**Kick-off: 1.5 kW feed-axis servo motor**

We supply feed-axis drives to one large machine tool builder, who reopens the price every year. He wants an AC servo motor with an absolute encoder and no brake, for 12,000 axes a year. Factory cost must start below 330 dollars and fall by 3% a year.

**Duty**
- 1.5 kW and 4.8 N m at 3,000 r/min; 4,000 r/min at most; 42 N m for one second.
- The 400 V class drive gives up to 360 V between lines, and 40 A for one second.
- Shaft-end limits: 980 N radial or 490 N axial.
- Rotor balanced to G2.5 at top speed.

**Fits**
- Flange 130 square, spigot 110 h7 x 3, four 9 mm holes on a 145 circle. The M8 cap screws are tightened from behind with a straight key.
- Plain shaft 24 h6, 50 mm usable.
- Power receptacle MS3102A18-10P and encoder receptacle CM10-R10P, both on the top side.
- At most 180 mm behind the mounting face, 130 mm above the axis without plugs, and 9.5 kg.

**Position**
- 20 bits within a turn. Whole turns are counted while the machine is off, from the drive's 3.6 V battery.
- A fitter can change the encoder without disturbing the motor's bearings.

**Surroundings**
- 40 °C air and coolant spray. IP67 with the plugs mated, except at the shaft.
- The shaft may run into a gearbox that splashes oil.

Our works stamps, moulds, turns, mills, grinds, welds, winds and paints. Regular suppliers cast, forge, sinter, extrude, spin, harden, plate, cut film and rubber, and build circuit boards.

## Design

## What the duty asks for

Stations are measured rearward from the mounting face.

- **Side load:** the bearing centres stand at 16 and 107 mm, and the shaft's tip at -55. With 980 N at the tip, the front bearing takes 980 x 162 / 91 = 1,745 N and the rear one 765 N.
- **Torque:** 42 N m on a rotor 77.4 mm across the magnets and 62 long is an air gap shear of 72 kPa. That calls for neodymium magnets.
- **Voltage:** the winding must stay below 360 V at 4,000 r/min.

## The main choices

| Choice | Taken | Weighed | Why it loses |
|---|---|---|---|
| Winding | One coil on each of 12 teeth; ends stand 12.5 mm off the iron | Coils that span a pole | The pitch is 36 mm, so crossing ends stand about 18 mm off. The motor would still fit in 180 mm, but with more copper and crossed coils |
| Stack | A chain of teeth, opened for winding | A closed ring | The nozzle must work through 3 mm slot mouths; opened, the tips stand 12 mm apart |
| Steel | M400-50A, 124 sheets | M270-35A, 0.35 thick | It saves about 25 W at rated speed, but needs 177 sheets of a dearer grade. The cost aim decides |
| Body | Extruded frame between two castings | One deep casting | One degree of draft over 79 mm is 1.4 mm a side to bore away |
| Encoder | Own spindle and bearings | Disc on the motor shaft | Its lines are 0.107 mm apart, so 0.01 mm of bearing play is a tenth of a line; changing it would also mean setting it up on the motor |

## Short end turns, nested bearings

The front bearing's hub reaches back to 27.6 mm, inside the coil ends, which start at 16. At the rear, the ring carrier surrounds the other hub. The body ends at 160.5 mm.

Each tooth has 160 turns of 0.55 wire. They induce 86 mV per r/min, or 344 V at 4,000, and give 1.35 N m per ampere warm. Rated torque needs 4.8 / 1.35 = 3.6 A. Peak torque needs 31 A by the same sum, and an estimated 36 A with saturation.

Four copper rings join the coils. They lie 2.2 mm deep in moulded grooves, which leaves about 4 mm of creepage between any two.

Sixteen magnets stand on two steel cores under a glass fibre band 78 mm across, which leaves 0.5 mm to the stator. With eight poles and twelve slots, cogging repeats every 15°, so the two rows are set 7.5° apart. Two opposite keys carry the torque without unbalancing the rotor. A groove in each end takes balancing putty.

## Steel parts in hot aluminium

The stack is shrunk into the frame with 0.09 mm of grip. Aluminium outgrows steel by about 0.0014 mm per kelvin on 120 mm, so the grip is gone near 85 °C. Two 5 mm pins in a keyway therefore carry the torque: 42 / (2 x 0.0585) = 359 N each. The frame's shoulder and the rear register's nose, 0.5 mm off, shut the stack in lengthwise.

Both motor bearings sit in pressed steel sleeves. The front one keeps about 0.04 of its 0.09 mm grip at 100 °C. Pressing distorts the bores, so they are finished afterwards.

The front 6206 locates the rotor. A selected shim lets the seal plate clamp its outer ring. The rear 6204 slides against a wave washer, because the body lengthens more than the shaft.

## Knowing the angle

The encoder spindle runs in two 688 bearings. An Oldham disc drives it, and its slots spring onto the tangs without backlash. The disc is PPSU, as the shaft may pass 100 °C. The glass code disc has tracks of 1,024, 1,023 and 992 lines; 20 bits need each line divided by 1,024. A magnet in the spindle's end serves the turn counter.

The complete encoder comes off with four M4 screws outside its cover. A new one must be aligned to the poles.

## Pieces and processes

| Pieces | Material | Process | What it asks of the shape |
|---|---|---|---|
| Front and rear bracket, seal plate, connector block, encoder base and cover | Aluminium A380 | Die cast, machined at fits, painted | Draft, even walls, about 0.5 mm of stock |
| Frame | Aluminium 6063-T6 | Extruded, bored, tapped, painted | One section throughout |
| Bearing sleeves | Steel S235 | Turned | Bore finished in the bracket |
| Laminations | M400-50A | Stamped from insulated strip | Sheared joints, thin hinge webs |
| Tooth insulators, ring carrier, emitter holder | PBT-GF30 V0 | Moulded | Cored walls, straight pull |
| Slot liners, phase barriers, labels, shaft guard | PET; liners and barriers must still be changed to a laminate with aramid paper, as plain PET falls short of the winding's class F | Die cut; liners and guard also formed | Flat blanks |
| Block gasket | NBR | Die cut | Flat |
| Four bus rings | Copper | Stamped, rolled, tinned | Forks in the strip's plane |
| Shaft | Steel C45 | Turned, milled, hardened at the seal, ground | Steps falling away from a collar |
| Rotor cores | Steel S355 | Turned, milled, broached | Through keyways |
| Coupling disc | PPSU | Moulded | Parted at its waist |
| Encoder spindle | Stainless 303 | Turned, milled | Journal and disc seat in one chucking |
| Two boards | FR4 | Etched, placed | Flat |

Bearings, seals, magnets, screws, connectors, code disc and emitter are bought. Machining leaves sharp edges on the frame, brackets and connector block, so these are deburred before they are painted.

## Oil, water and leads

The oil seal's open side faces the gearbox. Its lip runs at 6.3 m/s at top speed, on a hardened track. O-rings seal the round joints, and flat gaskets the connector block and receptacles.

Three leads run from the bus rings to a keyed plug, then round the rear hub and through a window to the power receptacle. Their loop lets the plug be mated with the rear bracket 40 mm off. The earth lead ends on a bare milled seat. Six wires join the encoder's board and receptacle; they let the cover stand 80 mm off for unplugging.

## Order of assembly

1. Stack and weld the laminations, open the chain, insulate and wind it, roll it shut and weld it. Fit carrier and rings, join the wires and varnish.
2. Shrink on the frame and press in the pins.
3. Build and balance the rotor, then fit it to the front bracket with its bearing, retaining ring and seal plate.
4. Guide the wound frame over the rotor and screw it on.
5. Wire the rear bracket on the bench, mate the phase plug and close the rear.
6. Fit the coupling disc and the encoder, align it, plug it in and fit its cover.
7. Label the motor; fit the caps and the shaft guard.

## Check against the brief

| Target | Verdict |
|---|---|
| 1.5 kW, 4.8 N m at 3,000 r/min, 40 °C air | To be tested; about 59 W of iron and 29 W of copper loss estimated |
| 42 N m within 40 A | To be tested; 36 A estimated |
| 4,000 r/min within 360 V | To be tested; 344 V is induced, which leaves little for the drop under load. Work that drop out before release; past 360 V, the coils need fewer turns |
| 980 N radial or 490 N axial | Met as separate limits; the shaft sees 36 MPa of bending at its 24 mm step and 27 MPa at the retaining ring's groove. Even four times 36 for a sharp notch, 144 MPa, is under the 290 MPa or so that C45 bears in reversed bending. Axially, 490 N puts 8 MPa on the groove's wall, and the seal plate clamps the bearing with at least 2.7 kN |
| G2.5 | To be tested; each groove corrects up to 32 g mm |
| Flange, shaft and receptacles | Met; 130 square, spigot 110 h7 x 3, four 9 mm holes on 145, shaft 24 h6 with 50 mm usable, both named receptacles on top |
| Straight key on the M8 screws | Met; a knurled head can be 13.27 mm across and its hole leaves the screw 0.5 mm of play, so it needs 6.64 + 0.5 = 7.14 mm from the hole's axis to the body. The corner reliefs, rounded to 11 mm, leave 7.67; rounded to 13 mm they would leave 6.84, which is 0.3 short. The front bracket's cored pockets stop short of the reliefs, as the rear bracket's do; running on behind them, they would leave 0.4 mm of wall |
| 180 mm behind the face | Met, 160.5 |
| 130 mm above the axis | Met, 113.7 with the dust cap |
| 9.5 kg | Met, 8.3 |
| 20 bits, turns counted when off | To be tested |
| Encoder change | Met; the motor's bearings stay in place |
| IP67, gearbox oil | To be tested |
| 330 dollars, falling by 3% a year | Not costed, so prices and works times must be added up before release; the 0.5 mm steel, the castings and one insulator for both ends serve it |

Weak spots, all still open:

- With 980 N held constantly at 3,000 r/min, the front bearing (19.5 kN rating) lasts only about 7,700 hours. The buyer must still tell us his hours and usual load; if they ask for more, the front bearing needs a higher rating.
- The hinge webs stretch an estimated 14% when opened. Try this on the first stack.
- The yoke runs near saturation, at an estimated 1.65 T or more. Measure the induced voltage on the first motor.
- There is no sensor in the winding. The drive trips on the encoder board's temperature, at 100 °C, which lags a stalled coil. The coil could burn first, so the drive also trips on current over time. That limit still has to be set before release, from a heating test with the shaft locked. It may limit how often 42 N m can be repeated.
- The wall between a rear screw hole and the cored pocket beside it is 1.0 mm at the joint face. If the caster can't fill it, the pocket must break off at the hole, as in the front bracket.
- The order of assembly is still to be tried.

design.py (build123d, millimetres) builds the pieces and their assembly, and ends with product, the parts list, where each made piece names the folder of its shop programs. Its other words: bodies: what moves as one, the first standing still; joins: how the copies of a body hold; joints: a tree, each at 0 in the pose drawn; loose: taken away before the rest moves; cables: drawn only; order: each copy with the way it comes from, and how far; show: about six seconds of the product at work; stands: false if it is held, hung or bolted down; mounted: what a wall, door or bench holds; in_place: wound, tied or threaded where it sits; yearly: how many are made in a year; spec: the ratings, loads, sizes and flows of such a product; drives: what moves each axis; tools: tool points with their payload. Part 1 of 3:

FILE: design.py
"""AC servo motor, 1.5 kW, 400 V class, 130 mm flange, with oil seal and absolute encoder.

Pieces on the motor's axis are built about Z, which runs rearward from the mounting face; their Y is up.
"""

import functools
import math

from build123d import *


# Mounting face: servo flange 130, spigot 110 h7, four M8 bolts on PCD 145
FLANGE, FLANGE_T, CORNER_D, CORNER_R, EAR_EDGE = 130, 12, 165, 4, 1
SPIGOT_D, SPIGOT_H, SPIGOT_CHAMFER = 110, 3, 0.8
MOUNT_PCD, MOUNT_D, MOUNT_ANGLE = 145, 9, 45
AXIS_HEIGHT = FLANGE / 2

# Stations behind the mounting face
FRAME_Z, FRAME_L, REAR_L, ENCODER_L = 18, 79, 25.3, 38.2
REAR_Z = FRAME_Z + FRAME_L
ENCODER_Z = REAR_Z + REAR_L

# Shop allowances
STOCK = 0.5  # on cast faces that are machined
DRAFT, CORE_DRAFT = 1, 2.5
LEAD_IN = 0.5
SLIP = 0.03  # play of a register, on the diameter
THREADS = {2: (0.4, 1.6), 2.5: (0.45, 2.05), 3: (0.5, 2.5), 4: (0.7, 3.3), 5: (0.8, 4.2)}  # pitch, tap drill
CLEARANCE = {2: 2.2, 2.5: 2.8, 3: 3.4, 4: 4.5, 5: 5.5}
CAP_HEADS = {3: (5.5, 2.5), 4: (7, 3), 5: (8.5, 4)}  # ISO 4762: head, key
PAN_HEADS = {2: (4, 1.6), 2.5: (5, 2.1), 3: (5.6, 2.4)}  # ISO 7045: head, height
WASHER_BORE, WASHER_D, WASHER_T = 5.3, 10, 1
SPRING_WASHER = (3.1, 5.6, 1)  # DIN 7980, for M3

# Body section
RELIEF, RELIEF_R, EDGE_R = 42.5, 11, 1  # corner reliefs that let a key reach the mounting bolts, and clear a knurled head with all its hole's play
SIDE_GROOVE, SIDE_GROOVE_W, SIDE_GROOVE_DEPTH, SIDE_GROOVE_SLOPE = 26, 8, 4.5, 1
TOP_GROOVE, TOP_GROOVE_PITCH, TOP_GROOVE_W = 10.3, 5.5, 3.6
TOP_GROOVE_DEPTHS = (1, 2.2, 3.6, 5.4)  # repeated on the underside
BOLT_PCD, BOLT_ANGLE, BOLT_TAP = 136, 30, 12
NOTCH_W, NOTCH_DEPTH = 12.5, 8.5

# Cored pockets and slots that keep the brackets' lobes and ears thin
LIGHTENER_PCD, LIGHTENER_ANGLE, LIGHTENER_D = 139, -32, 7
LIGHTENER_R, LIGHTENER_W, REAR_LIGHTENER_Z = 62.35, 3.8, 17
FRONT_LIGHTENER_ARCS = [(start + 90 * k, end + 90 * k) for k in range(4) for start, end in ((11, 23), (37, 40), (50, 79))]
REAR_LIGHTENER_ARCS = [(11, 40), (50, 73), (121, 130), (140, 169), (191, 220), (230, 259), (281, 310), (320, 349)]
EAR_CORE, EAR_CORE_D, EAR_CORE_DEPTH = (60.3, 45.8), 4, 7.5

# Registers between frame and brackets
FRONT_REGISTER_D, REAR_REGISTER_D, REGISTER_L, REGISTER_WALL = 119, 120, 4, 2.8
CORD, GLAND_W, GLAND_DEPTH, GLAND_LAND = 1.5, 2, 1.15, 0.7

# Bearings (bore, outside, width) and their seats
FRONT_BEARING, REAR_BEARING, ENCODER_BEARING = (30, 62, 16), (20, 47, 14), (8, 16, 5)
FRONT_BEARING_Z, REAR_BEARING_Z = 8, 100
FRONT_SHOULDER_Z = FRONT_BEARING_Z + FRONT_BEARING[2]
SHIM_BORE, SHIM_T = 50, 0.5  # behind the front bearing's outer ring; it is picked to suit the measured seat, bearing and seal plate
FRONT_SEAT_Z = FRONT_SHOULDER_Z + SHIM_T
FRONT_SLEEVE_D, FRONT_SLEEVE_L, REAR_SLEEVE_D, REAR_SLEEVE_L, SLEEVE_EDGE = 66, 16, 51, 16, 0.4
SLEEVE_GRIP, SEAT_PLAY = 0.09, 0.015  # half the grip is left at 100 C; a sleeve's bore is sized last, to H7, after pressing
FRONT_HUB_D, FRONT_HUB_BORE, FRONT_HUB_END, REAR_HUB_D = 75, 55, 27.6, 59
FRONT_WALL_Z, FRONT_WELL_Z, FRONT_RIB_Z, FRONT_BOSS_Z = 9, 4, 13, 16.2
REAR_WALL, REAR_RIB_Z, REAR_BOSS_Z, RIB_T, BOSS_D = 4, 17.5, 13.5, 3, 8.5
REAR_HUB_Z = REAR_BEARING_Z - REAR_Z
REAR_SEAT_Z = REAR_HUB_Z + REAR_SLEEVE_L
WAVE_BORE, WAVE_D, WAVE_T, WAVES = 39.2, 46.4, 0.46, 4
WAVE_H = REAR_SLEEVE_L - REAR_BEARING[2]

# Seal plate
RECESS_D, RECESS_Z = 90, 5
PLATE_D, PLATE_Z = 89.4, -2.5
PLATE_SPRING = 0.04  # shimmed to 0.03 to 0.05: the screws spring the plate by this, which clamps the bearing with 2.7 to 4.5 kN
PLATE_PILOT_Z = 4.8  # behind this the rim centres the oil seal in the recess
PLATE_T, PLATE_H = RECESS_Z - PLATE_SPRING - PLATE_Z, FRONT_BEARING_Z - PLATE_Z
PLATE_PCD, PLATE_ANGLE, PLATE_SEAT, PLATE_SEAT_R, PLATE_TAP = 78, 45, 4.2, 4.6, 7.8
POCKET_R0, POCKET_R1, POCKET_WEB, POCKET_FLANK, POCKET_DEPTH, POCKET_DRAFT = 25.5, 40.5, 1.8, 9.5, 4, 15
POCKET_CORNER, POCKET_FILLET, POCKET_LIP = 2.8, 1.2, 0.8
OIL_SEAL = (30, 45, 7)
SEAL_LIP_Z, GARTER_D = 2, 1.6
PLATE_BORE, PLATE_LAND, NOSE_BORE, PLATE_CORD = 39, 1.5, 55, 2.5

# Shaft: plain end 24 h6 x 50
SHAFT_D, SHAFT_OUT, SHAFT_USABLE = 24, 55, 50
CENTRE_D, CENTRE_DEPTH = 4, 2
SEAL_TRACK_D, COLLAR_D, CORE_SEAT_D, NECK_D, STUB_D = 29.95, 39, 35, 26, 12
FRONT_RING = (28.6, 1.5, 1.6)  # DIN 471 groove, ring thickness, groove width
KEY_W, KEY_H, KEY_L, KEY_SEAT, KEY_TOP = 10, 8, 40, 5, 3.3  # DIN 6885 A
KEY_ANGLES = (0, 180)  # two opposite keys keep the rotor in balance
TANG_W, TANG_H = 3, 2.5

# Stator: 160 turns a tooth fill 69% of the slot and give 86 mV per r/min between lines, or 344 V at 4000 r/min, and 1.35 N m per ampere warm
STATOR_Z, STATOR_D, STATOR_BORE, LAMINATIONS, LAMINATION_T = 28.5, 120, 79, 124, 0.5
STACK = LAMINATIONS * LAMINATION_T  # stacked to this height within 0.25, whatever the count
STATOR_END = STATOR_Z + STACK
STACK_PLAY = 0.5  # the frame's shoulder and the rear register's end shut the stack in, when a hot frame lets go of it
REAR_REGISTER_L = REAR_Z - STATOR_END - STACK_PLAY
STATOR_GRIP = 0.09  # with two key pins and a heat-conducting compound, in place of the 0.2 that holds a hot frame dry
STATOR_PIN_D, STATOR_PIN_L, STATOR_PIN_GRIP, STATOR_PIN_ZS, STATOR_KEY_ANGLE = 5, 8, 0.02, (40, 80), 270
STATOR_KEYWAY_W, STATOR_KEYWAY_R = STATOR_PIN_D + 0.05, FLANGE / 2 - STATOR_PIN_L - 0.3
SEAM_D, SEAM_DEPTH = 3, 0.7  # a groove behind each tooth sinks its weld seam below the fit
TEETH, TOOTH_W, TIP_R, YOKE_R, SLOT_MOUTH, SLOT_CORNER = 12, 11, 41, 52, 3, 0.4
TOOTH_PITCH = 360 / TEETH
HINGE_R, HINGE_HOLE, OPEN_JOINT_W = 59, 1, 0.6  # the teeth form a chain, hinged on the webs outside these holes
JOINT_LINE, SHEAR_W = [(53.6, 0), (55.3, 1.5), (57.3, 1.5), (HINGE_R, 0)], 0.02  # tongue and groove, sheared from the slot to the hinge's hole

# Winding and its insulation
FILM_T, FILM_PLAY, LINER_CUFF, LINER_LIP = 0.25, 0.02, 3.75, 4
BARRIER_R, BARRIER_W, BARRIER_L = 48, 11, 76
COIL_BORE, COIL_CORNER = TOOTH_W + 2 * (FILM_PLAY + FILM_T), 1
SADDLE_H = LINER_CUFF + COIL_CORNER
CHEEK_T, INNER_CHEEK_H, CHEEK_H, CHEEK_GAP, CHEEK_NOTCH = 1.5, 10, 12.5, 0.3, (2, 2.5)
PEG_R, PEG_PITCH, PEG_HOLE, PEG_D, PEG_L, PEG_FOOT_R = 54.5, 9, 2, 1.9, 2.5, 56
START_ANGLE, FINISH_ANGLE, TONGUE_ANGLE = -8, 1, 8  # from a tooth's middle: its coil's two ends, and the carrier's tongue

# Bus rings, sunk so that 4 mm of creepage parts any two, and the plug on their carrier
CARRIER_Z = STATOR_END + CHEEK_H
CARRIER_T, CARRIER_H, CARRIER_BORE, CARRIER_D, RISER_R = 1.5, 5.7, 62, 109, 53.4
BUS_T, BUS_H, BUS_GROOVE, BUS_TAIL = 0.8, 2, 1.1, 5
BUS_R = {"U": 42.4, "V": 45.2, "W": 48, "Star": 50.8}
COIL_FORK, LEAD_FORK = (3.2, 6.7, 0.8, 2), (4, 8.2, 1.5, 2.25)  # tabs on the rings: width, height, slot's width, slot's depth
LEAD_FORK_ANGLES = {"U": 192.5, "V": 252.5, "W": 282.5}
PHASE_PITCH, PHASE_X, PHASE_SIZE, PHASE_SOCKET_L, PHASE_PLUG_L, PHASE_NOSE_L = 3, 36, (10, 5), 13, 7, 7
PHASE_PEGS = [(PHASE_X, -3), (PHASE_X, -10)]
LEAD_D, COMB_ANGLES, COMB_H, SHELF_GAP = 1.9, (275, 316), 4, (125, 178)

# Rotor
POLES, SKEW = 8, 7.5
CORE_D, CORE_FLATS, CORE_L, CORE_GRIP = 73, 68, STACK / 2, 0.05
MAGNET_W, MAGNET_H, MAGNET_EDGE, MAGNET_L, BAND_T = 24, 4.7, 1.6, CORE_L - 0.2, 0.3
BAND_BORE = CORE_FLATS + 2 * MAGNET_H
BALANCE_R, BALANCE_W, BALANCE_DEPTH, BALANCE_ARC = 28, 5, 3, 40  # a groove in each end takes two weights: up to 32 g mm a plane

# Power connector: MIL-DTL-5015 box receptacle MS3102A18-10P on its block
POWER_X, POWER_Z, POWER_TOP = -13.5, 101.8, 112.5
PEDESTAL_Y, PEDESTAL_W = 69.7, 58
WINDOW_W, WINDOW_L = 28, 15.5  # lead window
WELL_PITCH, WELL_W, WELL_L, WELL_DEPTHS = 44.5, 9, 10.5, (6, 10.5)  # cored wells beside it
BLOCK_W, BLOCK_L, BLOCK_H, BLOCK_BULGE, BLOCK_NOSE, BLOCK_DRAFT = 36.4, 35.6, 20.6, 2, 3.5, 2
FOOT_T, FOOT_SADDLE, FOOT_SADDLE_W, FOOT_SEAT, BLOCK_STEP_H = 3.3, 6, 43, 7.4, 10
FOOT_Y = REAR_Z + REAR_L / 2 - POWER_Z
FOOT_SCREWS = (50, 17.6)
BLOCK_BORE, BLOCK_FLOOR, BLOCK_TAP, BLOCK_WELL = 28, 4, 7.5, 9.5
GASKET_T, GASKET_GAP, GASKET_W, GASKET_L = 1, 0.8, 35, 22.4
POWER_FLANGE, POWER_FLANGE_T, POWER_HOLES, POWER_THREAD, POWER_PITCH = 35, 3, 27, 28.6, 25.4 / 18
POWER_BACK_D, POWER_BACK, POWER_PINS, CUP_L = 25, 6.5, 7.2, 3.5
POWER_Y = PEDESTAL_Y + BLOCK_H + GASKET_GAP
POWER_CAP = (31, 14.5, 36)  # skirt, height, brim
CAP_T, CAP_COLLAR = 1.2, (0.9, 1.8)  # the collar under the brim: how far it stands out, and down
EARTH_R, EARTH_ANGLE, EARTH_Z, EARTH_TAP, EARTH_SEAT_D, EARTH_SEAT_RUN = 35.5, 160, 14.3, 7.3, 10, 4
LUG_T, LUG_L, EARTH_WASHER = 0.8, 12, (4.3, 8, 1)

# Encoder housing, at stations behind the rear bracket
OCTAGON, OCTAGON_DIAGONAL, BASE_T, COVER_FLANGE_T = 85, 99, 7.2, 5
COVER_D, COVER_BORE, COVER_WALL, COVER_EDGE = 80, 75, 2.5, 2
COVER_H = ENCODER_L - BASE_T
BASE_PCD, BASE_ANGLE, BASE_TAP, COVER_PCD, COVER_ANGLE, COVER_NOTCH = 91, 40, 8, 90, 55, 8
PILOT_D, PILOT_L, BASE_BORE, BASE_SEAL_D = 26, 3, 14, 76.5
DECK_Z, DECK_D, DECK_STEP, DECK_T, DECK_BOSS = 12, 61, 1, 3.5, 6
PAD_W, PAD_INSIDE, PAD_HOLE, PAD_TAP, PAD_BLEND = 25, 34.5, 13, 5.9, 4
SIGNAL_Z, SIGNAL_TOP = ENCODER_L - 13, 50.9  # receptacle CM10-R10P
SIGNAL_FLANGE, SIGNAL_FLANGE_T, SIGNAL_HOLES, SIGNAL_D, SIGNAL_BACK = 24, 2, 19, 15.5, 7  # its M2.5 heads leave 21.9 free for the plug's sleeve
SIGNAL_Y = OCTAGON / 2 + GASKET_GAP
SIGNAL_PINS = [(x, y) for y, row in ((-2.2, (-2.4, 0, 2.4)), (2.2, (-2.4, 0, 2.4)), (0, (-3.6, -1.2, 1.2, 3.6))) for x in row]
SIGNAL_CAP = (17.5, 4.5, 21)

# Encoder mechanism and boards
COUPLING_D, COUPLING_L, COUPLING_BORE, COUPLING_PLAY, COUPLING_GRIP = 12, 7, 4, 0.3, 0.08
TANG_Z = ENCODER_Z - COUPLING_L - 2 * COUPLING_PLAY
SPINDLE_BEARING_Z = DECK_Z - 2 * ENCODER_BEARING[2]
SPINDLE_STEP_D, SPINDLE_FLANGE_D, SPINDLE_FLANGE_T, SPINDLE_END = 10, 18, 1.5, 20
SPINDLE_RING = (6, 12, 0.7)  # DIN 6799 groove, outside, thickness
DISC_D, DISC_BORE, DISC_T, DISC_Z, TRACK_R = 39, 10, 1, 14.5, 17.5
DISC_PLAY = 0.2  # room to centre the tracks on the running spindle, within 0.005, before the glue is cured
TURN_MAGNET = (6, 3)
HOLDER_D, HOLDER_PLAY, HOLDER_BOSS, RETAINER_W, RETAINER_H = 64, 0.2, 6.4, 8.4, 5
HOLDER_SCREWS = (47.6, 27.5)
BOARD_Z, BOARD_T, DETECTOR_T = 22, 1.6, 1
DETECTOR_R, DETECTOR_W, DETECTOR_Y = 30, 40, -11
DETECTOR_SCREWS = [(-17, -15.5), (17, -15.5)]  # outside the disc, so that the board is trimmed on live signals
BALLS = {FRONT_BEARING: (9, 9.525), REAR_BEARING: (8, 7.938)}  # number, diameter
HEADER_AT, HEADER_PINS, HEADER_PITCH, HEADER_PIN, HEADER_HOLE, HEADER_W = (9.5, -24), 10, 1.27, 0.4, 0.65, 2.1
BOARD_SOCKET_H, BOARD_SOCKET_REACH = 4.4, 3.2
EMITTER_D, EMITTER_FLANGE, EMITTER_L, EMITTER_PITCH, EMITTER_HOLE = 4.7, 5.4, 5.2, 2.54, 0.7  # TO-46 with a lens
SOCKET_Y, SOCKET_WAYS, SOCKET_PITCH, SOCKET_SIZE, PLUG_TOP = 14, 6, 1, (8, 4.5, 5.3), 6.5

# Service loops: the power leads reach their plug with the rear bracket 40 mm off and turned a sixth; 80 mm to unplug the open cover
LOOP_Z, LOOP_BEND = CARRIER_Z + CARRIER_H + PHASE_SIZE[1] / 2, 6.5
LOOP_R = {name: PHASE_X + (k - 1) * PHASE_PITCH for k, name in enumerate("UVW")}
LEAD_X = {"Earth": -22.5, "U": -14, "V": -9.5, "W": -5}
LEAD_PINS = {"U": (1, -1), "V": (1, 1), "W": (-1, 1), "Earth": (-1, -1)}  # (across, rearward): pins A to D, clockwise from the key on the coupling face
HARNESS_BEND, HARNESS_TURN = 3, (10, -10)

# Labels and shipping guards
LABEL_T, WARNING_SIDE, WARNING_Z, RATING_SIZE, RATING_Z = 0.2, 16, 52, (28, 26), 58
GUARD_T, GUARD_L, GUARD_Z, GUARD_ARC = 0.4, 50, -55.5, 355
RUBBER_W, RUBBER_T, RUBBER_Z = 7, 2, -33


def polar(radius, angle):
    return radius * math.cos(math.radians(angle)), radius * math.sin(math.radians(angle))


def turned_by(point, angle):
    x, y = polar(1, angle)
    return point[0] * x - point[1] * y, point[0] * y + point[1] * x, *point[2:]


def circle_of(diameter, angle, count=4):
    """Places on a pitch circle."""
    return [polar(diameter / 2, angle + 360 * k / count) for k in range(count)]


def corners_of(width, length, centre=(0, 0)):
    return [(centre[0] + i * width / 2, centre[1] + j * length / 2) for i, j in ((1, 1), (-1, 1), (-1, -1), (1, -1))]


def lean(height, angle=CORE_DRAFT):
    """How far a drafted wall moves over its height."""
    return height * math.tan(math.radians(angle))


def outline(points, plane=Plane.XY):
    """A sketch through corners (x, y) or (x, y, radius)."""
    with BuildSketch(plane) as sketch:
        with BuildLine():
            Polyline([p[:2] for p in points], close=True)
        make_face()
        for radius in sorted({p[2] for p in points if len(p) > 2}):
            spots = [Vector(p[:2]) for p in points if p[2:] == (radius,)]
            fillet([v for v in sketch.vertices() if any((Vector(v) - s).length < 1e-4 for s in spots)], radius)
    return sketch.sketch


def section(points):
    """Half a section through the axis, as (radius, z), to be revolved."""
    return outline(points, Plane.XZ)


def ring_section(bore, diameter, z0, z1, edge=0):
    """Half the section of a ring, with its edges chamfered."""
    r0, r1 = bore / 2, diameter / 2
    if not edge:
        return section([(r0, z0), (r1, z0), (r1, z1), (r0, z1)])
    return section([(r0, z0 + edge), (r0 + edge, z0), (r1 - edge, z0), (r1, z0 + edge),
                    (r1, z1 - edge), (r1 - edge, z1), (r0 + edge, z1), (r0, z1 - edge)])


def drill_depth(size, tap_depth):
    return tap_depth + 1.5 * THREADS[size][0] + 0.1


def tapped_hole(size, depth):
    """A blind tapped hole along -Z, with the tap drill's run-out and point."""
    r, end = THREADS[size][1] / 2, drill_depth(size, depth)
    with BuildPart() as hole:
        revolve(section([(0, 0), (size / 2, 0), (size / 2, -depth), (r, -depth), (r, -end), (0, -end - 0.6 * r)]), Axis.Z)
    return hole.part


def core_pin(diameter, depth):
    """A drafted, cored hole along -Z."""
    with BuildPart() as pin:
        Cone(diameter / 2 - lean(depth, 2), diameter / 2, depth, align=(Align.CENTER, Align.CENTER, Align.MAX))
    return pin.part


def holes_at(points, z, flipped=False):
    """Places for holes that go down from z, or up from it if flipped."""
    return Locations([Location((x, y, z), (180 * flipped, 0, 0)) for x, y in points])


def register_profile(diameter, length, z, way):
    """A bracket's register from its end down to the joint face at z; way is the direction in which it stands out."""
    r, end = (diameter - SLIP) / 2, z + way * length
    return [(r - LEAD_IN, end), (r, end - way * LEAD_IN), (r, z)]


def gland_section(diameter, z, way):
    """The O-ring groove in a register of that diameter, next to the joint face at z."""
    return ring_section(diameter - 2 * GLAND_DEPTH, diameter + 1, z + way * GLAND_LAND, z + way * (GLAND_LAND + GLAND_W))


def relief_corner():
    """One corner relief of the body section, as corners in turn."""
    half = FLANGE / 2
    return [(half, RELIEF, EDGE_R), (RELIEF, RELIEF, RELIEF_R), (RELIEF, half, EDGE_R)]


def octagon(z):
    with BuildSketch(Plane.XY.offset(z)) as sketch:
        Rectangle(OCTAGON, OCTAGON)
        Rectangle(OCTAGON_DIAGONAL, OCTAGON_DIAGONAL, rotation=45, mode=Mode.INTERSECT)
        fillet(sketch.vertices(), 3)
    return sketch.sketch


BOLTS = circle_of(BOLT_PCD, BOLT_ANGLE)
LIGHTENERS = circle_of(LIGHTENER_PCD, LIGHTENER_ANGLE)
EAR_CORES = [turned_by(p, 90 * k) for k in range(4) for p in (EAR_CORE, EAR_CORE[::-1])]
MOUNTS = circle_of(MOUNT_PCD, MOUNT_ANGLE)
TOOTH_ANGLES = [k * TOOTH_PITCH for k in range(TEETH)]
SEAMS = [polar((STATOR_D + SEAM_D) / 2 - SEAM_DEPTH, angle) for angle in TOOTH_ANGLES if angle != STATOR_KEY_ANGLE]
PEGS = [(PEG_R, side * PEG_PITCH / 2) for side in (-1, 1)]
EARTH_AT = polar(EARTH_R, EARTH_ANGLE)
PLATE_SCREWS = circle_of(PLATE_PCD, PLATE_ANGLE)
BASE_SCREWS = circle_of(BASE_PCD, BASE_ANGLE)
COVER_SCREWS = circle_of(COVER_PCD, COVER_ANGLE)
BOARD_SCREWS = corners_of(*HOLDER_SCREWS)
HEADER_SPOTS = [(HEADER_AT[0] + (k - (HEADER_PINS - 1) / 2) * HEADER_PITCH, HEADER_AT[1]) for k in range(HEADER_PINS)]
EMITTER_SPOTS = [(side * EMITTER_PITCH / 2, -TRACK_R) for side in (-1, 1)]


# ---------------------------------------------------------------- housing

SPIGOT_PROFILE = [(SPIGOT_D / 2 - SPIGOT_CHAMFER, -SPIGOT_H), (SPIGOT_D / 2, SPIGOT_CHAMFER - SPIGOT_H), (SPIGOT_D / 2, 0)]
FRONT_BORE_PROFILE = [
    (RECESS_D / 2 + 0.3, -SPIGOT_H), (RECESS_D / 2, 0.3 - SPIGOT_H), (RECESS_D / 2, RECESS_Z),
    (FRONT_SLEEVE_D / 2 + LEAD_IN, RECESS_Z), (FRONT_SLEEVE_D / 2, RECESS_Z + LEAD_IN),
    (FRONT_SLEEVE_D / 2, FRONT_SEAT_Z), (FRONT_HUB_BORE / 2, FRONT_SEAT_Z)]


def lighteners(plane, depth, arcs):
    """The cored pockets in a bracket's joint face; they lie under the frame's end, outside the O-ring."""
    with BuildPart() as pockets:
        with BuildSketch(plane):
            for start, end in arcs:
                SlotArc(Edge.make_circle(LIGHTENER_R, start_angle=start, end_angle=end), LIGHTENER_W)
        extrude(amount=depth, taper=DRAFT)
    return pockets.part


def bolt_notches():
    """The four edge notches that sink the bracket screws below the mounting face."""
    with BuildPart() as notches:
        with BuildSketch(Plane.XY.offset(-STOCK)):
            with PolarLocations(0, 4):
                with Locations((BOLTS[0][0] + NOTCH_W / 2, BOLTS[0][1])):
                    SlotCenterToCenter(NOTCH_W, NOTCH_W + 2 * lean(NOTCH_DEPTH / 2))
        extrude(amount=NOTCH_DEPTH + STOCK, taper=CORE_DRAFT)
    return notches.part


@functools.cache
def front_bracket_casting():
    back, register_end = FRAME_Z + STOCK, FRAME_Z + REGISTER_L + STOCK
    register, hub = FRONT_REGISTER_D / 2 + STOCK, FRONT_HUB_D / 2
    mouth, well = FRONT_REGISTER_D / 2 - REGISTER_WALL, RECESS_D / 2 + 4
    spigot, recess, seat = SPIGOT_D / 2 + STOCK, RECESS_D / 2 - STOCK, FRONT_SLEEVE_D / 2 - STOCK
    with BuildPart() as casting:
        with BuildSketch(Plane.XY.offset(-STOCK)) as flange:
            Rectangle(FLANGE, FLANGE)
            Circle(CORNER_D / 2, mode=Mode.INTERSECT)
            fillet(flange.vertices(), CORNER_R)
        extrude(amount=back + STOCK, taper=DRAFT)
        with BuildSketch(Plane.XY.offset(back).reverse()):
            with GridLocations(2 * RELIEF + 40, 2 * RELIEF + 40, 2, 2):
                RectangleRounded(40, 40, RELIEF_R)
        extrude(amount=back - FLANGE_T, taper=1.5, mode=Mode.SUBTRACT)
        ears = casting.edges().filter_by(Plane.XY).filter_by_position(Axis.Z, FLANGE_T - 0.01, FLANGE_T + 0.01)
        fillet([edge for edge in ears if math.hypot(edge.center().X, edge.center().Y) > MOUNT_PCD / 2 + 2], EAR_EDGE)
        # Spigot in front; register and bearing hub behind
        revolve(section([(0, -SPIGOT_H - STOCK), (spigot, -SPIGOT_H - STOCK), (spigot + 0.2, -STOCK), (register + 0.2, back),
                         (register, register_end), (mouth, register_end), (hub, FRONT_HUB_END), (0, FRONT_HUB_END)]), Axis.Z)
        # Room for the coil ends
        revolve(section([(hub, FRONT_HUB_END), (hub + lean(FRONT_HUB_END - FRONT_WALL_Z), FRONT_WALL_Z, 1.5),
                         (well, FRONT_WALL_Z, 1.5), (well + 0.4, FRONT_WELL_Z, 1.5),
                         (mouth - lean(register_end - FRONT_WELL_Z, 2), FRONT_WELL_Z, 1.5), (mouth, register_end),
                         (mouth, FRONT_HUB_END)]), Axis.Z, mode=Mode.SUBTRACT)
        with BuildSketch(Plane.XY.offset(FRONT_WELL_Z - 1)):
            with PolarLocations((hub + mouth) / 2, 8):
                Rectangle(mouth - hub + 2, RIB_T + 0.6)
        extrude(amount=FRONT_RIB_Z - FRONT_WELL_Z + 1, taper=CORE_DRAFT)
        with holes_at(PLATE_SCREWS, RECESS_Z, flipped=True):
            add(core_pin(BOSS_D + 0.5, FRONT_BOSS_Z - RECESS_Z))
        # Cored recess and bearing seat
        revolve(section([(0, -SPIGOT_H - STOCK), (recess, -SPIGOT_H - STOCK), (recess - 0.3, RECESS_Z - STOCK, 0.8),
                         (seat + 0.2, RECESS_Z - STOCK), (seat - 0.4, FRONT_SEAT_Z - STOCK, 0.8),
                         (FRONT_HUB_BORE / 2 + 0.15, FRONT_SEAT_Z - STOCK), (FRONT_HUB_BORE / 2, FRONT_HUB_END),
                         (0, FRONT_HUB_END)]), Axis.Z, mode=Mode.SUBTRACT)
        add(bolt_notches(), mode=Mode.SUBTRACT)
        with holes_at(MOUNTS, FLANGE_T):
            add(core_pin(MOUNT_D - STOCK, FLANGE_T + STOCK), mode=Mode.SUBTRACT)
        with holes_at(BOLTS, back):
            add(core_pin(CLEARANCE[5] - STOCK, back - NOTCH_DEPTH), mode=Mode.SUBTRACT)
        with holes_at(LIGHTENERS, back):
            add(core_pin(LIGHTENER_D, back - FRONT_WELL_Z + 1), mode=Mode.SUBTRACT)
        with holes_at(EAR_CORES, FLANGE_T):
            add(core_pin(EAR_CORE_D, EAR_CORE_DEPTH), mode=Mode.SUBTRACT)
        arcs = [(-end, -start) for start, end in FRONT_LIGHTENER_ARCS]
        add(lighteners(Plane.XY.offset(back).reverse(), back - FRONT_WELL_Z, arcs), mode=Mode.SUBTRACT)
    return casting.part


def make_front_bracket():
    far, end = CORNER_D / 2 + 1, FRAME_Z + REGISTER_L
    with BuildPart() as bracket:
        add(front_bracket_casting())
        revolve(section([(0, -2 * SPIGOT_H), (far, -2 * SPIGOT_H), (far, 0), *SPIGOT_PROFILE[::-1], *FRONT_BORE_PROFILE,
                         (0, FRONT_SEAT_Z)]), Axis.Z, mode=Mode.SUBTRACT)
        revolve(section([(RECESS_D / 2, end + 1), (RECESS_D / 2, end), *register_profile(FRONT_REGISTER_D, REGISTER_L, FRAME_Z, 1),
                         (far, FRAME_Z), (far, end + 1)]), Axis.Z, mode=Mode.SUBTRACT)
        revolve(gland_section(FRONT_REGISTER_D, FRAME_Z, 1), Axis.Z, mode=Mode.SUBTRACT)
        with Locations(MOUNTS):
            Hole(MOUNT_D / 2)
        with Locations(BOLTS):
            Hole(CLEARANCE[5] / 2)
        with holes_at(PLATE_SCREWS, RECESS_Z, flipped=True):
            add(tapped_hole(4, PLATE_TAP), mode=Mode.SUBTRACT)
    return bracket.part


NOSE_D = FRONT_BEARING[1] - 0.1
SEAL_BORE_PROFILE = [(OIL_SEAL[1] / 2 + LEAD_IN, 0), (OIL_SEAL[1] / 2, LEAD_IN), (OIL_SEAL[1] / 2, OIL_SEAL[2]), (PLATE_BORE / 2, OIL_SEAL[2])]
PLATE_PILOT_R = (RECESS_D - SLIP) / 2
NOSE_PROFILE = [(NOSE_D / 2 - LEAD_IN, PLATE_H), (NOSE_D / 2, PLATE_H - LEAD_IN), (NOSE_D / 2, PLATE_T),
                (PLATE_PILOT_R - LEAD_IN, PLATE_T), (PLATE_PILOT_R, PLATE_T - LEAD_IN), (PLATE_PILOT_R, PLATE_PILOT_Z - 0.3)]


def plate_seats():
    """The four screw seats of the seal plate, which flare out to its rim."""
    r, flare = PLATE_PCD / 2, 10
    with BuildPart() as seats:
        for k in range(4):
            corners = [(r - PLATE_SEAT_R * math.sqrt(2), 0, PLATE_SEAT_R), (r + flare, -flare - PLATE_SEAT_R * math.sqrt(2)),
                       (r + flare, flare + PLATE_SEAT_R * math.sqrt(2))]
            extrude(outline([turned_by(p, PLATE_ANGLE + 90 * k) for p in corners]), PLATE_SEAT, taper=3)
    return seats.part


@functools.cache
def seal_plate_casting():
    back, nose, land = PLATE_T + STOCK, PLATE_H + STOCK, OIL_SEAL[2] + PLATE_LAND
    bore, rim = OIL_SEAL[1] / 2 - STOCK, RECESS_D / 2 + STOCK / 2
    with BuildPart() as casting:
        revolve(section([(bore, 0), (PLATE_D / 2 - 0.2, 0, 0.5), (PLATE_D / 2, PLATE_PILOT_Z), (rim, PLATE_PILOT_Z),
                         (rim + 0.1, back), (NOSE_D / 2 + STOCK + 0.2, back),
                         (NOSE_D / 2 + STOCK, nose), (NOSE_BORE / 2, nose), (NOSE_BORE / 2 - 0.3, land, 0.8),
                         (PLATE_BORE / 2 - STOCK + 0.15, land), (PLATE_BORE / 2 - STOCK, OIL_SEAL[2] - STOCK),
                         (bore - 0.35, OIL_SEAL[2] - STOCK)]), Axis.Z)
        with BuildSketch() as pockets:
            Circle(POCKET_R1)
            Circle(POCKET_R0, mode=Mode.SUBTRACT)
            with PolarLocations(0, 2, angular_range=180):
                Rectangle(PLATE_D, 2 * POCKET_WEB, mode=Mode.SUBTRACT)
                Rectangle(PLATE_D, 2 * POCKET_FLANK, rotation=PLATE_ANGLE, mode=Mode.SUBTRACT)
            fillet(pockets.vertices(), POCKET_CORNER)
        extrude(amount=POCKET_DEPTH, taper=POCKET_DRAFT, mode=Mode.SUBTRACT)
        fillet(casting.edges().filter_by_position(Axis.Z, POCKET_DEPTH - 0.01, POCKET_DEPTH + 0.01).filter_by(Plane.XY), POCKET_FILLET)
        mouths = casting.faces().sort_by(Axis.Z)[0].inner_wires().sort_by(SortBy.LENGTH)[:-1]
        fillet(mouths.edges(), POCKET_LIP)
        add(plate_seats(), mode=Mode.SUBTRACT)
    return casting.part


def make_seal_plate():
    with BuildPart() as plate:
        add(seal_plate_casting())
        revolve(section([(0, 0), *SEAL_BORE_PROFILE, (PLATE_BORE / 2, PLATE_H), *NOSE_PROFILE, (PLATE_D, NOSE_PROFILE[-1][1]),
                         (PLATE_D, PLATE_H + 1), (0, PLATE_H + 1)]), Axis.Z, mode=Mode.SUBTRACT)
        with Locations(PLATE_SCREWS):
            Hole(CLEARANCE[4] / 2)
    return plate.part


def frame_outline():
    """The extruded section, anticlockwise: two grooves in each side, eight in the top and the bottom."""
    half, side, top = FLANGE / 2, [], []
    for y in (-SIDE_GROOVE, SIDE_GROOVE):
        mouth, floor = SIDE_GROOVE_W / 2, SIDE_GROOVE_W / 2 - SIDE_GROOVE_SLOPE
        side += [(half, y - mouth, 0.5), (half - SIDE_GROOVE_DEPTH, y - floor, 0.8),
                 (half - SIDE_GROOVE_DEPTH, y + floor, 0.8), (half, y + mouth, 0.5)]
    grooves = [(way * (TOP_GROOVE + k * TOP_GROOVE_PITCH), depth) for way in (1, -1) for k, depth in enumerate(TOP_GROOVE_DEPTHS)]
    for x, depth in sorted(grooves, reverse=True):
        mouth, floor = TOP_GROOVE_W / 2, TOP_GROOVE_W / 2 - 0.3
        top += [(x + mouth, half, 0.4), (x + floor, half - depth, 0.5), (x - floor, half - depth, 0.5), (x - mouth, half, 0.4)]
    one_half = side + relief_corner() + top + [turned_by(p, 90) for p in relief_corner()]
    return one_half + [turned_by(p, 180) for p in one_half]


# From the rear end: the stator's seat, which is also the rear register, then the shoulder and the front register
FRAME_BORE_PROFILE = [(STATOR_D / 2 + LEAD_IN, FRAME_L), (STATOR_D / 2, FRAME_L - LEAD_IN),
                      (STATOR_D / 2, STATOR_Z - FRAME_Z), (FRONT_REGISTER_D / 2, STATOR_Z - FRAME_Z)]
FRAME_MOUTH_PROFILE = [(FRONT_REGISTER_D / 2 + LEAD_IN, 0), (FRONT_REGISTER_D / 2, LEAD_IN)]
STATOR_PIN_SEATS = [Rot(0, 0, STATOR_KEY_ANGLE) * Pos(FLANGE / 2, 0, z - FRAME_Z) * Rot(0, 90, 0) for z in STATOR_PIN_ZS]


def make_frame():
    with BuildPart() as frame:
        extrude(outline(frame_outline()), FRAME_L)
        revolve(section([(0, FRAME_L), *FRAME_BORE_PROFILE, *FRAME_MOUTH_PROFILE[::-1], (0, 0)]), Axis.Z, mode=Mode.SUBTRACT)
        with holes_at(BOLTS, FRAME_L):
            add(tapped_hole(5, BOLT_TAP), mode=Mode.SUBTRACT)
        with holes_at(BOLTS, 0, flipped=True):
            add(tapped_hole(5, BOLT_TAP), mode=Mode.SUBTRACT)
        # Reamed holes in the underside for the stator's key pins
        with Locations(STATOR_PIN_SEATS):
            CounterSinkHole((STATOR_PIN_D - STATOR_PIN_GRIP) / 2, STATOR_PIN_D / 2 + 0.3, STATOR_PIN_L, 90)
    return frame.part


REAR_BORE_PROFILE = [(REAR_SLEEVE_D / 2 + LEAD_IN, REAR_HUB_Z), (REAR_SLEEVE_D / 2, REAR_HUB_Z + LEAD_IN),
                     (REAR_SLEEVE_D / 2, REAR_SEAT_Z), (PILOT_D / 2, REAR_SEAT_Z)]
PILOT_MOUTH_PROFILE = [(PILOT_D / 2 + LEAD_IN, REAR_L), (PILOT_D / 2, REAR_L - LEAD_IN)]
EARTH_SEAT_END = turned_by((EARTH_R, -EARTH_SEAT_RUN), EARTH_ANGLE)
PEDESTAL_TOP = Plane((POWER_X, PEDESTAL_Y, REAR_L / 2), x_dir=(1, 0, 0), z_dir=(0, 1, 0))
# The rear register ends in a relieved nose, which is the stack's stop
REAR_REGISTER_PROFILE = [((REAR_REGISTER_D - SLIP) / 2 - LEAD_IN, -REAR_REGISTER_L), *register_profile(REAR_REGISTER_D, REGISTER_L, 0, -1)]


def rear_room():
    """The room round the rear hub, for the coil ends, the bus rings and the leads."""
    start, floor = -REAR_REGISTER_L - STOCK, REAR_L - REAR_WALL
    mouth, hub = REAR_REGISTER_D / 2 - REGISTER_WALL, REAR_HUB_D / 2
    with BuildPart() as room:
        revolve(section([(0, start), (mouth, start), (mouth - lean(floor - start, 1.9), floor, 2),
                         (hub + lean(floor - REAR_HUB_Z), floor, 2), (hub, REAR_HUB_Z - STOCK), (0, REAR_HUB_Z - STOCK)]), Axis.Z)
    return room.part


def lead_window(above=2):
    """The window from the pedestal down into the rear bracket, and a well on each side of it."""
    with BuildPart() as window:
        with BuildSketch(PEDESTAL_TOP.offset(above).reverse()):
            RectangleRounded(WINDOW_W + 2 * lean(above, 2), WINDOW_L + 2 * lean(above, 2), 3 + lean(above, 2))
        extrude(amount=above + 24, taper=2)
        for side, depth in zip((-1, 1), WELL_DEPTHS):
            with BuildSketch(PEDESTAL_TOP.offset(above).reverse()):
                with Locations((side * WELL_PITCH / 2, 0)):
                    RectangleRounded(WELL_W + 2 * lean(above, 2), WELL_L + 2 * lean(above, 2), 2 + lean(above, 2))
            extrude(amount=above + depth, taper=2)
    return window.part


@functools.cache
def rear_bracket_casting():
    back, floor, register = REAR_L + STOCK, REAR_L - REAR_WALL, REAR_REGISTER_D / 2 + STOCK / 2
    seat, pilot, top = REAR_SLEEVE_D / 2 - STOCK, PILOT_D / 2 - STOCK, PEDESTAL_Y + 2 * STOCK
    corners = [turned_by(p, 90 * k) for k in range(4) for p in relief_corner()]
    corners[3:4] = [(POWER_X + PEDESTAL_W / 2, FLANGE / 2, 0.8), (POWER_X + PEDESTAL_W / 2, top, 0.8), (POWER_X - PEDESTAL_W / 2, top, 0.8)]
    with BuildPart() as casting:
        extrude(outline(corners, Plane.XY.offset(-STOCK)), back + STOCK, taper=DRAFT)
        revolve(section([(0, -REAR_REGISTER_L - STOCK), (register, -REAR_REGISTER_L - STOCK), (register + 0.15, -STOCK), (0, -STOCK)]), Axis.Z)
        add(rear_room(), mode=Mode.SUBTRACT)
        # Ribs, bosses for the encoder's screws and the earth boss
        with BuildSketch(Plane.XY.offset(floor + 1).reverse()):
            with PolarLocations((REAR_HUB_D + REAR_REGISTER_D) / 4 - 2, 4, -BASE_ANGLE):
                Rectangle((REAR_REGISTER_D - REAR_HUB_D) / 2 - 1, RIB_T + 0.4)
        extrude(amount=floor + 1 - REAR_RIB_Z, taper=CORE_DRAFT)
        with holes_at(BASE_SCREWS, floor + 1):
            add(core_pin(BOSS_D + 0.5, floor + 1 - REAR_BOSS_Z))
        with holes_at([EARTH_AT], floor + 1):
            add(core_pin(BOSS_D + 4, floor + 1 - EARTH_Z + STOCK))
        revolve(section([(0, 0), (seat + 0.3, 0), (seat - 0.4, REAR_SEAT_Z - STOCK, 0.8), (pilot + 0.1, REAR_SEAT_Z - STOCK),
                         (pilot - 0.3, back), (0, back)]), Axis.Z, mode=Mode.SUBTRACT)
        add(lead_window(), mode=Mode.SUBTRACT)
        with holes_at(BOLTS, -STOCK, flipped=True):
            add(core_pin(CLEARANCE[5] - 0.3, floor), mode=Mode.SUBTRACT)
        with holes_at(LIGHTENERS, -STOCK, flipped=True):
            add(core_pin(LIGHTENER_D, floor + 1), mode=Mode.SUBTRACT)
        add(lighteners(Plane.XY.offset(-STOCK), REAR_LIGHTENER_Z + STOCK, REAR_LIGHTENER_ARCS), mode=Mode.SUBTRACT)
        with holes_at([EARTH_AT], EARTH_Z - STOCK, flipped=True):
            add(core_pin(THREADS[4][1] - 0.2, EARTH_TAP - 1), mode=Mode.SUBTRACT)
    return casting.part


def make_rear_bracket():
    far = CORNER_D / 2 + 1
    with BuildPart() as bracket:
        add(rear_bracket_casting())
        revolve(section([(0, -2 * REAR_REGISTER_L), (far, -2 * REAR_REGISTER_L), (far, 0), *REAR_REGISTER_PROFILE[::-1],
                         (REAR_HUB_D / 2 + 2, -REAR_REGISTER_L), (REAR_HUB_D / 2 + 2, REAR_HUB_Z), *REAR_BORE_PROFILE,
                         *PILOT_MOUTH_PROFILE[::-1], (far, REAR_L), (far, REAR_L + 1), (0, REAR_L + 1)]), Axis.Z, mode=Mode.SUBTRACT)
        revolve(gland_section(REAR_REGISTER_D, 0, -1), Axis.Z, mode=Mode.SUBTRACT)
        split(bisect_by=PEDESTAL_TOP, keep=Keep.BOTTOM)
        with Locations(BOLTS):
            Hole(CLEARANCE[5] / 2)
        with holes_at(BASE_SCREWS, REAR_L):
            add(tapped_hole(4, BASE_TAP), mode=Mode.SUBTRACT)
        # The earth lug's seat is milled, and masked from the paint
        with BuildSketch(Plane.XY.offset(EARTH_Z)):
            SlotCenterPoint(Vector(EARTH_AT).add(EARTH_SEAT_END) / 2, EARTH_SEAT_END, EARTH_SEAT_D)
        extrude(amount=-2 * STOCK, mode=Mode.SUBTRACT)
        with holes_at([EARTH_AT], EARTH_Z, flipped=True):
            add(tapped_hole(4, EARTH_TAP), mode=Mode.SUBTRACT)
        with Locations(PEDESTAL_TOP):
            with holes_at(corners_of(*FOOT_SCREWS), 0):
                add(tapped_hole(3, BLOCK_TAP), mode=Mode.SUBTRACT)
    return bracket.part


def make_bearing_sleeve(bore, diameter, length):
    """Steel lining of a bearing seat, with the bore that it is given once it is in its bracket."""
    with BuildPart() as sleeve:
        revolve(ring_section(bore + SEAT_PLAY, diameter + SLEEVE_GRIP, 0, length, SLEEVE_EDGE), Axis.Z)
    return sleeve.part


def make_front_sleeve():
    return make_bearing_sleeve(FRONT_BEARING[1], FRONT_SLEEVE_D, FRONT_SLEEVE_L)


def make_rear_sleeve():
    return make_bearing_sleeve(REAR_BEARING[1], REAR_SLEEVE_D, REAR_SLEEVE_L)


# ---------------------------------------------------------------- power connector (Z up, Y rearward)

BLOCK_WELLS = [(side * x, y) for side in (-1, 1) for x, y in ((12.5, -12.8), (11, 12.8))]


def block_outline():
    """The block's plan at the pedestal, with its bowed front."""
    x, y = BLOCK_W / 2 + lean(BLOCK_H, BLOCK_DRAFT), BLOCK_L / 2 + lean(BLOCK_H, BLOCK_DRAFT)
    with BuildSketch() as plan:
        with BuildLine():
            Polyline((x, -y), (x, y), (-x, y), (-x, -y))
            ThreePointArc((-x, -y), (0, -y - BLOCK_BULGE), (x, -y))
        make_face()
        fillet(plan.vertices(), 2)
    return plan.sketch


@functools.cache
def connector_block_casting():
    front = FOOT_Y - REAR_L / 2
    with BuildPart() as casting:
        with BuildSketch():
            with Locations((0, FOOT_Y)):
                RectangleRounded(PEDESTAL_W, REAR_L, 1)
        extrude(amount=FOOT_T, taper=BLOCK_DRAFT)
        with BuildSketch(Plane.XY.offset(FOOT_T)):
            with Locations((0, FOOT_Y)):
                Rectangle(PEDESTAL_W - 2, REAR_L - 0.6)
        with BuildSketch(Plane.XY.offset(FOOT_SADDLE)):
            with Locations((0, FOOT_Y)):
                Rectangle(FOOT_SADDLE_W, REAR_L - 1)
        loft(ruled=True)
        with BuildSketch(Plane.XY.offset(FOOT_SADDLE).reverse()):
            with Locations((0, -FOOT_Y)):
                with GridLocations(FOOT_SCREWS[0] + FOOT_SEAT, FOOT_SCREWS[1] + FOOT_SEAT, 2, 2):
                    RectangleRounded(2 * FOOT_SEAT, 2 * FOOT_SEAT, 3.4)
        extrude(amount=FOOT_SADDLE - FOOT_T, taper=3, mode=Mode.SUBTRACT)
        extrude(block_outline(), BLOCK_H + STOCK, taper=BLOCK_DRAFT)
        # A step behind it reaches out to the foot's rear edge
        with BuildSketch():
            RectangleRounded(BLOCK_W + 2 * lean(BLOCK_H, BLOCK_DRAFT) - 0.2, FOOT_Y + REAR_L / 2 - 0.1, 1, align=(Align.CENTER, Align.MIN))
        extrude(amount=BLOCK_STEP_H, taper=BLOCK_DRAFT)
        # The nose hangs down in front of the pedestal, just clear of the frame
        with BuildSketch(Plane.XY.reverse()):
            add(mirror(block_outline(), Plane.XZ, mode=Mode.PRIVATE))
            with Locations((0, 0.3 - front)):
                Rectangle(PEDESTAL_W, PEDESTAL_W, align=(Align.CENTER, Align.MIN), mode=Mode.INTERSECT)
        extrude(amount=BLOCK_NOSE, taper=BLOCK_DRAFT)
        # Gasket recess, lead window, nose pocket and the receptacle's bore
        with BuildSketch():
            with Locations((0, FOOT_Y)):
                RectangleRounded(GASKET_W + 0.6, GASKET_L + 0.6, 2)
        extrude(amount=GASKET_GAP, taper=5, mode=Mode.SUBTRACT)
        with BuildSketch():
            with Locations((0, FOOT_Y)):
                RectangleRounded(WINDOW_W, WINDOW_L, 3)
        extrude(amount=BLOCK_FLOOR, taper=4, mode=Mode.SUBTRACT)
        with BuildSketch(Plane.XY.offset(-BLOCK_NOSE)):
            with Locations((0, (front - BLOCK_L / 2) / 2 - 0.5)):
                RectangleRounded(BLOCK_W - 5, 8, 2)
        extrude(amount=BLOCK_NOSE + 1, taper=4, mode=Mode.SUBTRACT)
        with holes_at([(0, 0)], BLOCK_H + STOCK):
            add(core_pin(BLOCK_BORE, BLOCK_H + STOCK - BLOCK_FLOOR), mode=Mode.SUBTRACT)
        # The corners are cored from both sides
        with holes_at(corners_of(POWER_HOLES, POWER_HOLES), BLOCK_H + STOCK):
            add(core_pin(THREADS[3][1], BLOCK_TAP - 1), mode=Mode.SUBTRACT)
        with holes_at(BLOCK_WELLS, 1, flipped=True):
            add(core_pin(4.5, BLOCK_WELL - 1), mode=Mode.SUBTRACT)
    return casting.part

def make_connector_block():
    with BuildPart() as block:
        add(connector_block_casting())
        split(bisect_by=Plane.XY.offset(BLOCK_H), keep=Keep.BOTTOM)
        with Locations(corners_of(*FOOT_SCREWS, (0, FOOT_Y))):
            Hole(CLEARANCE[3] / 2)
        with holes_at(corners_of(POWER_HOLES, POWER_HOLES), BLOCK_H):
            add(tapped_hole(3, BLOCK_TAP), mode=Mode.SUBTRACT)
    return block.part


GASKET_OUTLINE = [(*p, 2) for p in corners_of(GASKET_W, GASKET_L)]
GASKET_WINDOW = [(*p, 3) for p in corners_of(WINDOW_W, WINDOW_L)]


def make_block_gasket():
    with BuildPart() as gasket:
        extrude(outline(GASKET_OUTLINE), GASKET_T)
        extrude(outline(GASKET_WINDOW), GASKET_T, mode=Mode.SUBTRACT)
    return gasket.part


def make_receptacle_flange(size, pitch, screw, thickness, bore):
    """The square flange of a receptacle, or the gasket under it."""
    with BuildPart() as flange:
        with BuildSketch():
            RectangleRounded(size, size, (size - pitch) / 2 - 0.5)
            Circle(bore / 2, mode=Mode.SUBTRACT)
            with GridLocations(pitch, pitch, 2, 2):
                Circle(screw / 2 + 0.1, mode=Mode.SUBTRACT)
        extrude(amount=thickness)
    return flange.part


def make_power_receptacle():
    # Its coupling thread, 1 1/8-18 UNEF, is drawn as rings
    top, crest, root = POWER_TOP - POWER_Y, POWER_THREAD / 2, POWER_THREAD / 2 - 0.7
    ridges = [(r, POWER_FLANGE_T + 1 + (k + part) * POWER_PITCH) for k in range(10) for r, part in ((root, 0), (crest, 0.4), (crest, 0.6))]
    with BuildPart() as receptacle:
        add(make_receptacle_flange(POWER_FLANGE, POWER_HOLES, 3, POWER_FLANGE_T, POWER_BACK_D))
        revolve(section([(0, -POWER_BACK), (POWER_BACK_D / 2, -POWER_BACK), (POWER_BACK_D / 2, POWER_FLANGE_T), (root, POWER_FLANGE_T),
                         *ridges, (root, top), (root - 1.6, top), (root - 1.6, POWER_FLANGE_T), (0, POWER_FLANGE_T)]), Axis.Z)
        with Locations((0, 1.8 - root, POWER_FLANGE_T)):
            Box(2.2, 1.6, top - POWER_FLANGE_T - 1, align=(Align.CENTER, Align.CENTER, Align.MIN))
        with holes_at(corners_of(POWER_PINS, POWER_PINS), POWER_FLANGE_T):
            Cylinder(1.2, 12, align=(Align.CENTER, Align.CENTER, Align.MIN))
        with holes_at(corners_of(POWER_PINS, POWER_PINS), -POWER_BACK):
            Cylinder(1.8, CUP_L, align=(Align.CENTER, Align.CENTER, Align.MAX))
    return receptacle.part


def make_signal_receptacle():
    top, r = SIGNAL_TOP - SIGNAL_Y, SIGNAL_D / 2
    with BuildPart() as receptacle:
        add(make_receptacle_flange(SIGNAL_FLANGE, SIGNAL_HOLES, 2.5, SIGNAL_FLANGE_T, PAD_HOLE - 1))
        revolve(section([(0, -SIGNAL_BACK), (PAD_HOLE / 2 - 0.2, -SIGNAL_BACK), (PAD_HOLE / 2 - 0.2, 1), (r, 1), (r, top - 0.4),
                         (r - 0.4, top), (r - 1.5, top), (r - 1.5, 1), (0, 1)]), Axis.Z)
        with holes_at(SIGNAL_PINS, -SIGNAL_BACK - 2.5):
            Cylinder(0.5, SIGNAL_BACK + top + 1, align=(Align.CENTER, Align.CENTER, Align.MAX), rotation=(180, 0, 0))
    return receptacle.part


def make_cap(bore, skirt, height, brim):
    """A flanged push-on cap; z = 0 rests on the receptacle's rim."""
    out, down = CAP_COLLAR
    with BuildPart() as cap:
        revolve(section([(0, 0), (bore / 2, 0), (bore / 2, CAP_T - height), (skirt / 2 - 0.2, CAP_T - height), (skirt / 2, -down),
                         (skirt / 2 + out, -down, 0.4), (skirt / 2 + out, 0), (brim / 2, 0, 0.4), (brim / 2, CAP_T, 0.4), (0, CAP_T)]), Axis.Z)
    return cap.part


def make_earth_lug():
    with BuildPart() as lug:
        with BuildSketch():
            Circle(4)
            Rectangle(3.6, LUG_L, align=(Align.CENTER, Align.MIN))
            Circle(2.15, mode=Mode.SUBTRACT)
        extrude(amount=-LUG_T)
        with BuildSketch(Plane.XZ.offset(-LUG_L)):
            with Locations((0, -1.8)):
                Circle(1.7)
        extrude(amount=5)
    return lug.part


# ---------------------------------------------------------------- stator

def half_pitch(radius, gap=0):
    """From a tooth's centre line to within gap of the slot's middle, at that distance along the tooth."""
    half = math.radians(TOOTH_PITCH / 2)
    return radius * math.tan(half) - gap / math.cos(half)


def slot_outline(k):
    """Slot k, from inside the bore round to inside the bore."""
    inside = STATOR_BORE / 2 - 4
    flank = [(inside, half_pitch(inside, SLOT_MOUTH / 2)), (TIP_R, half_pitch(TIP_R, SLOT_MOUTH / 2), SLOT_CORNER),
             (TIP_R, TOOTH_W / 2, SLOT_CORNER), (YOKE_R, TOOTH_W / 2, SLOT_CORNER)]
    other = [turned_by((p[0], -p[1], *p[2:]), TOOTH_PITCH) for p in flank[::-1]]
    return [turned_by(p, k * TOOTH_PITCH) for p in [*flank, (YOKE_R, half_pitch(YOKE_R), SLOT_CORNER), *other]]


JOINT_ANGLES = [angle + TOOTH_PITCH / 2 for angle in TOOTH_ANGLES]
OPEN_JOINT_OUTLINE = [turned_by(p, JOINT_ANGLES[0]) for p in corners_of(2 * (STATOR_D / 2 - HINGE_R), OPEN_JOINT_W, (STATOR_D / 2, 0))]
KEYWAY_OUTLINE = [turned_by((*p, 0.3), STATOR_KEY_ANGLE) for p in corners_of(STATOR_PIN_L, STATOR_KEYWAY_W, (STATOR_KEYWAY_R + STATOR_PIN_L / 2, 0))]


def make_lamination():
    """A chain of twelve teeth, stamped as it lies when shut. The yoke is sheared from each slot to a hinge, and one hinge is cut through.
    Opened out straight, the stack leaves 12 mm between tips and 4 mm between full coils for the winding nozzles."""
    with BuildPart() as lamination:
        with BuildSketch():
            Circle((STATOR_D + STATOR_GRIP) / 2)
            Circle(STATOR_BORE / 2, mode=Mode.SUBTRACT)
            with PolarLocations(0, TEETH):
                add(outline(slot_outline(0)), mode=Mode.SUBTRACT)
                with Locations(PEGS):
                    Circle(PEG_HOLE / 2, mode=Mode.SUBTRACT)
            with PolarLocations(0, TEETH, JOINT_ANGLES[0]):
                add(outline([*JOINT_LINE, *[(x, y + SHEAR_W) for x, y in JOINT_LINE[::-1]]]), mode=Mode.SUBTRACT)
                with Locations((HINGE_R, 0)):
                    Circle(HINGE_HOLE / 2, mode=Mode.SUBTRACT)
            add(outline(OPEN_JOINT_OUTLINE), mode=Mode.SUBTRACT)
            with Locations(SEAMS):
                Circle(SEAM_D / 2, mode=Mode.SUBTRACT)
            add(outline(KEYWAY_OUTLINE), mode=Mode.SUBTRACT)
        extrude(amount=LAMINATION_T)
    return lamination.part


def on_cheek(angle):
    """The middle of a tooth insulator's outer cheek, at that angle from the tooth."""
    x = YOKE_R + CHEEK_T / 2
    return x, x * math.tan(math.radians(angle))


def make_tooth_insulator():
    """End cap of a tooth: a hollow saddle between two cheeks as wide as the coil, pegged into the yoke; z = 0 lies on the stack's end."""
    half, (notch_w, notch_h) = TOOTH_W / 2, CHEEK_NOTCH
    saddle = [(-half, 0), (0.05 - half, SADDLE_H, COIL_CORNER), (half - 0.05, SADDLE_H, COIL_CORNER), (half, 0)]
    with BuildPart() as insulator:
        for x, height in ((TIP_R - CHEEK_T, INNER_CHEEK_H), (YOKE_R, CHEEK_H)):
            with BuildSketch():
                with Locations((x, 0)):
                    Rectangle(CHEEK_T, 2 * half_pitch(x, CHEEK_GAP), align=(Align.MIN, Align.CENTER))
            extrude(amount=height, taper=0.6)
        extrude(outline(saddle, Plane.YZ.offset(TIP_R - CHEEK_T / 2)), YOKE_R - TIP_R + CHEEK_T, dir=(1, 0, 0))
        with BuildSketch():
            with Locations(((TIP_R + YOKE_R) / 2, 0)):
                RectangleRounded(YOKE_R - TIP_R, TOOTH_W - 2 * CHEEK_T, 0.8)
        extrude(amount=SADDLE_H - CHEEK_T, taper=DRAFT, mode=Mode.SUBTRACT)
        with BuildSketch():
            with Locations((PEG_FOOT_R, 0)):
                Rectangle(PEG_FOOT_R - on_cheek(0)[0], PEG_PITCH + 2 * PEG_HOLE, align=(Align.MAX, Align.CENTER))
        extrude(amount=CHEEK_T, taper=DRAFT)
        with holes_at(PEGS, 0):
            add(make_peg())
        with holes_at([on_cheek(angle) for angle in (START_ANGLE, FINISH_ANGLE, TONGUE_ANGLE)], CHEEK_H):
            Box(2 * CHEEK_T, notch_w, 2 * notch_h, mode=Mode.SUBTRACT)
    return insulator.part


def make_peg():
    """A locating peg along -Z."""
    with BuildPart() as peg:
        Cylinder(PEG_D / 2, PEG_L, align=(Align.CENTER, Align.CENTER, Align.MAX))
        chamfer(peg.edges().sort_by(Axis.Z)[0], 0.3)
    return peg.part


LINER_L = STACK + 2 * LINER_CUFF


def liner_corners(inset):
    """Round half a slot, inset from the iron and the barrier: tip and flank, flank and yoke, then the slot's middle at yoke and tip."""
    x0, x1, flank, gap = TIP_R + inset, YOKE_R - inset, TOOTH_W / 2 + inset, FILM_T / 2 + inset
    return [(x0, flank), (x1, flank), (x1, half_pitch(x1, gap)), (x0, half_pitch(x0, gap))]


def make_slot_liner():
    """One film round a coil side, longer than the stack. It also shuts the slot's mouth, and the phase barrier laps its two lips."""
    _, _, at_yoke, at_tip = (Vector(p) for p in liner_corners(FILM_PLAY))
    with BuildPart() as liner:
        with BuildSketch():
            add(outline([(*p, 2 * FILM_T) for p in liner_corners(FILM_PLAY)]))
            add(outline([(*p, FILM_T) for p in liner_corners(FILM_PLAY + FILM_T)]), mode=Mode.SUBTRACT)
            with Locations(Location((at_yoke + at_tip) / 2, TOOTH_PITCH / 2)):
                Rectangle((at_yoke - at_tip).length - 2 * LINER_LIP, 4 * FILM_T, mode=Mode.SUBTRACT)
        extrude(amount=LINER_L / 2, both=True)
    return liner.part
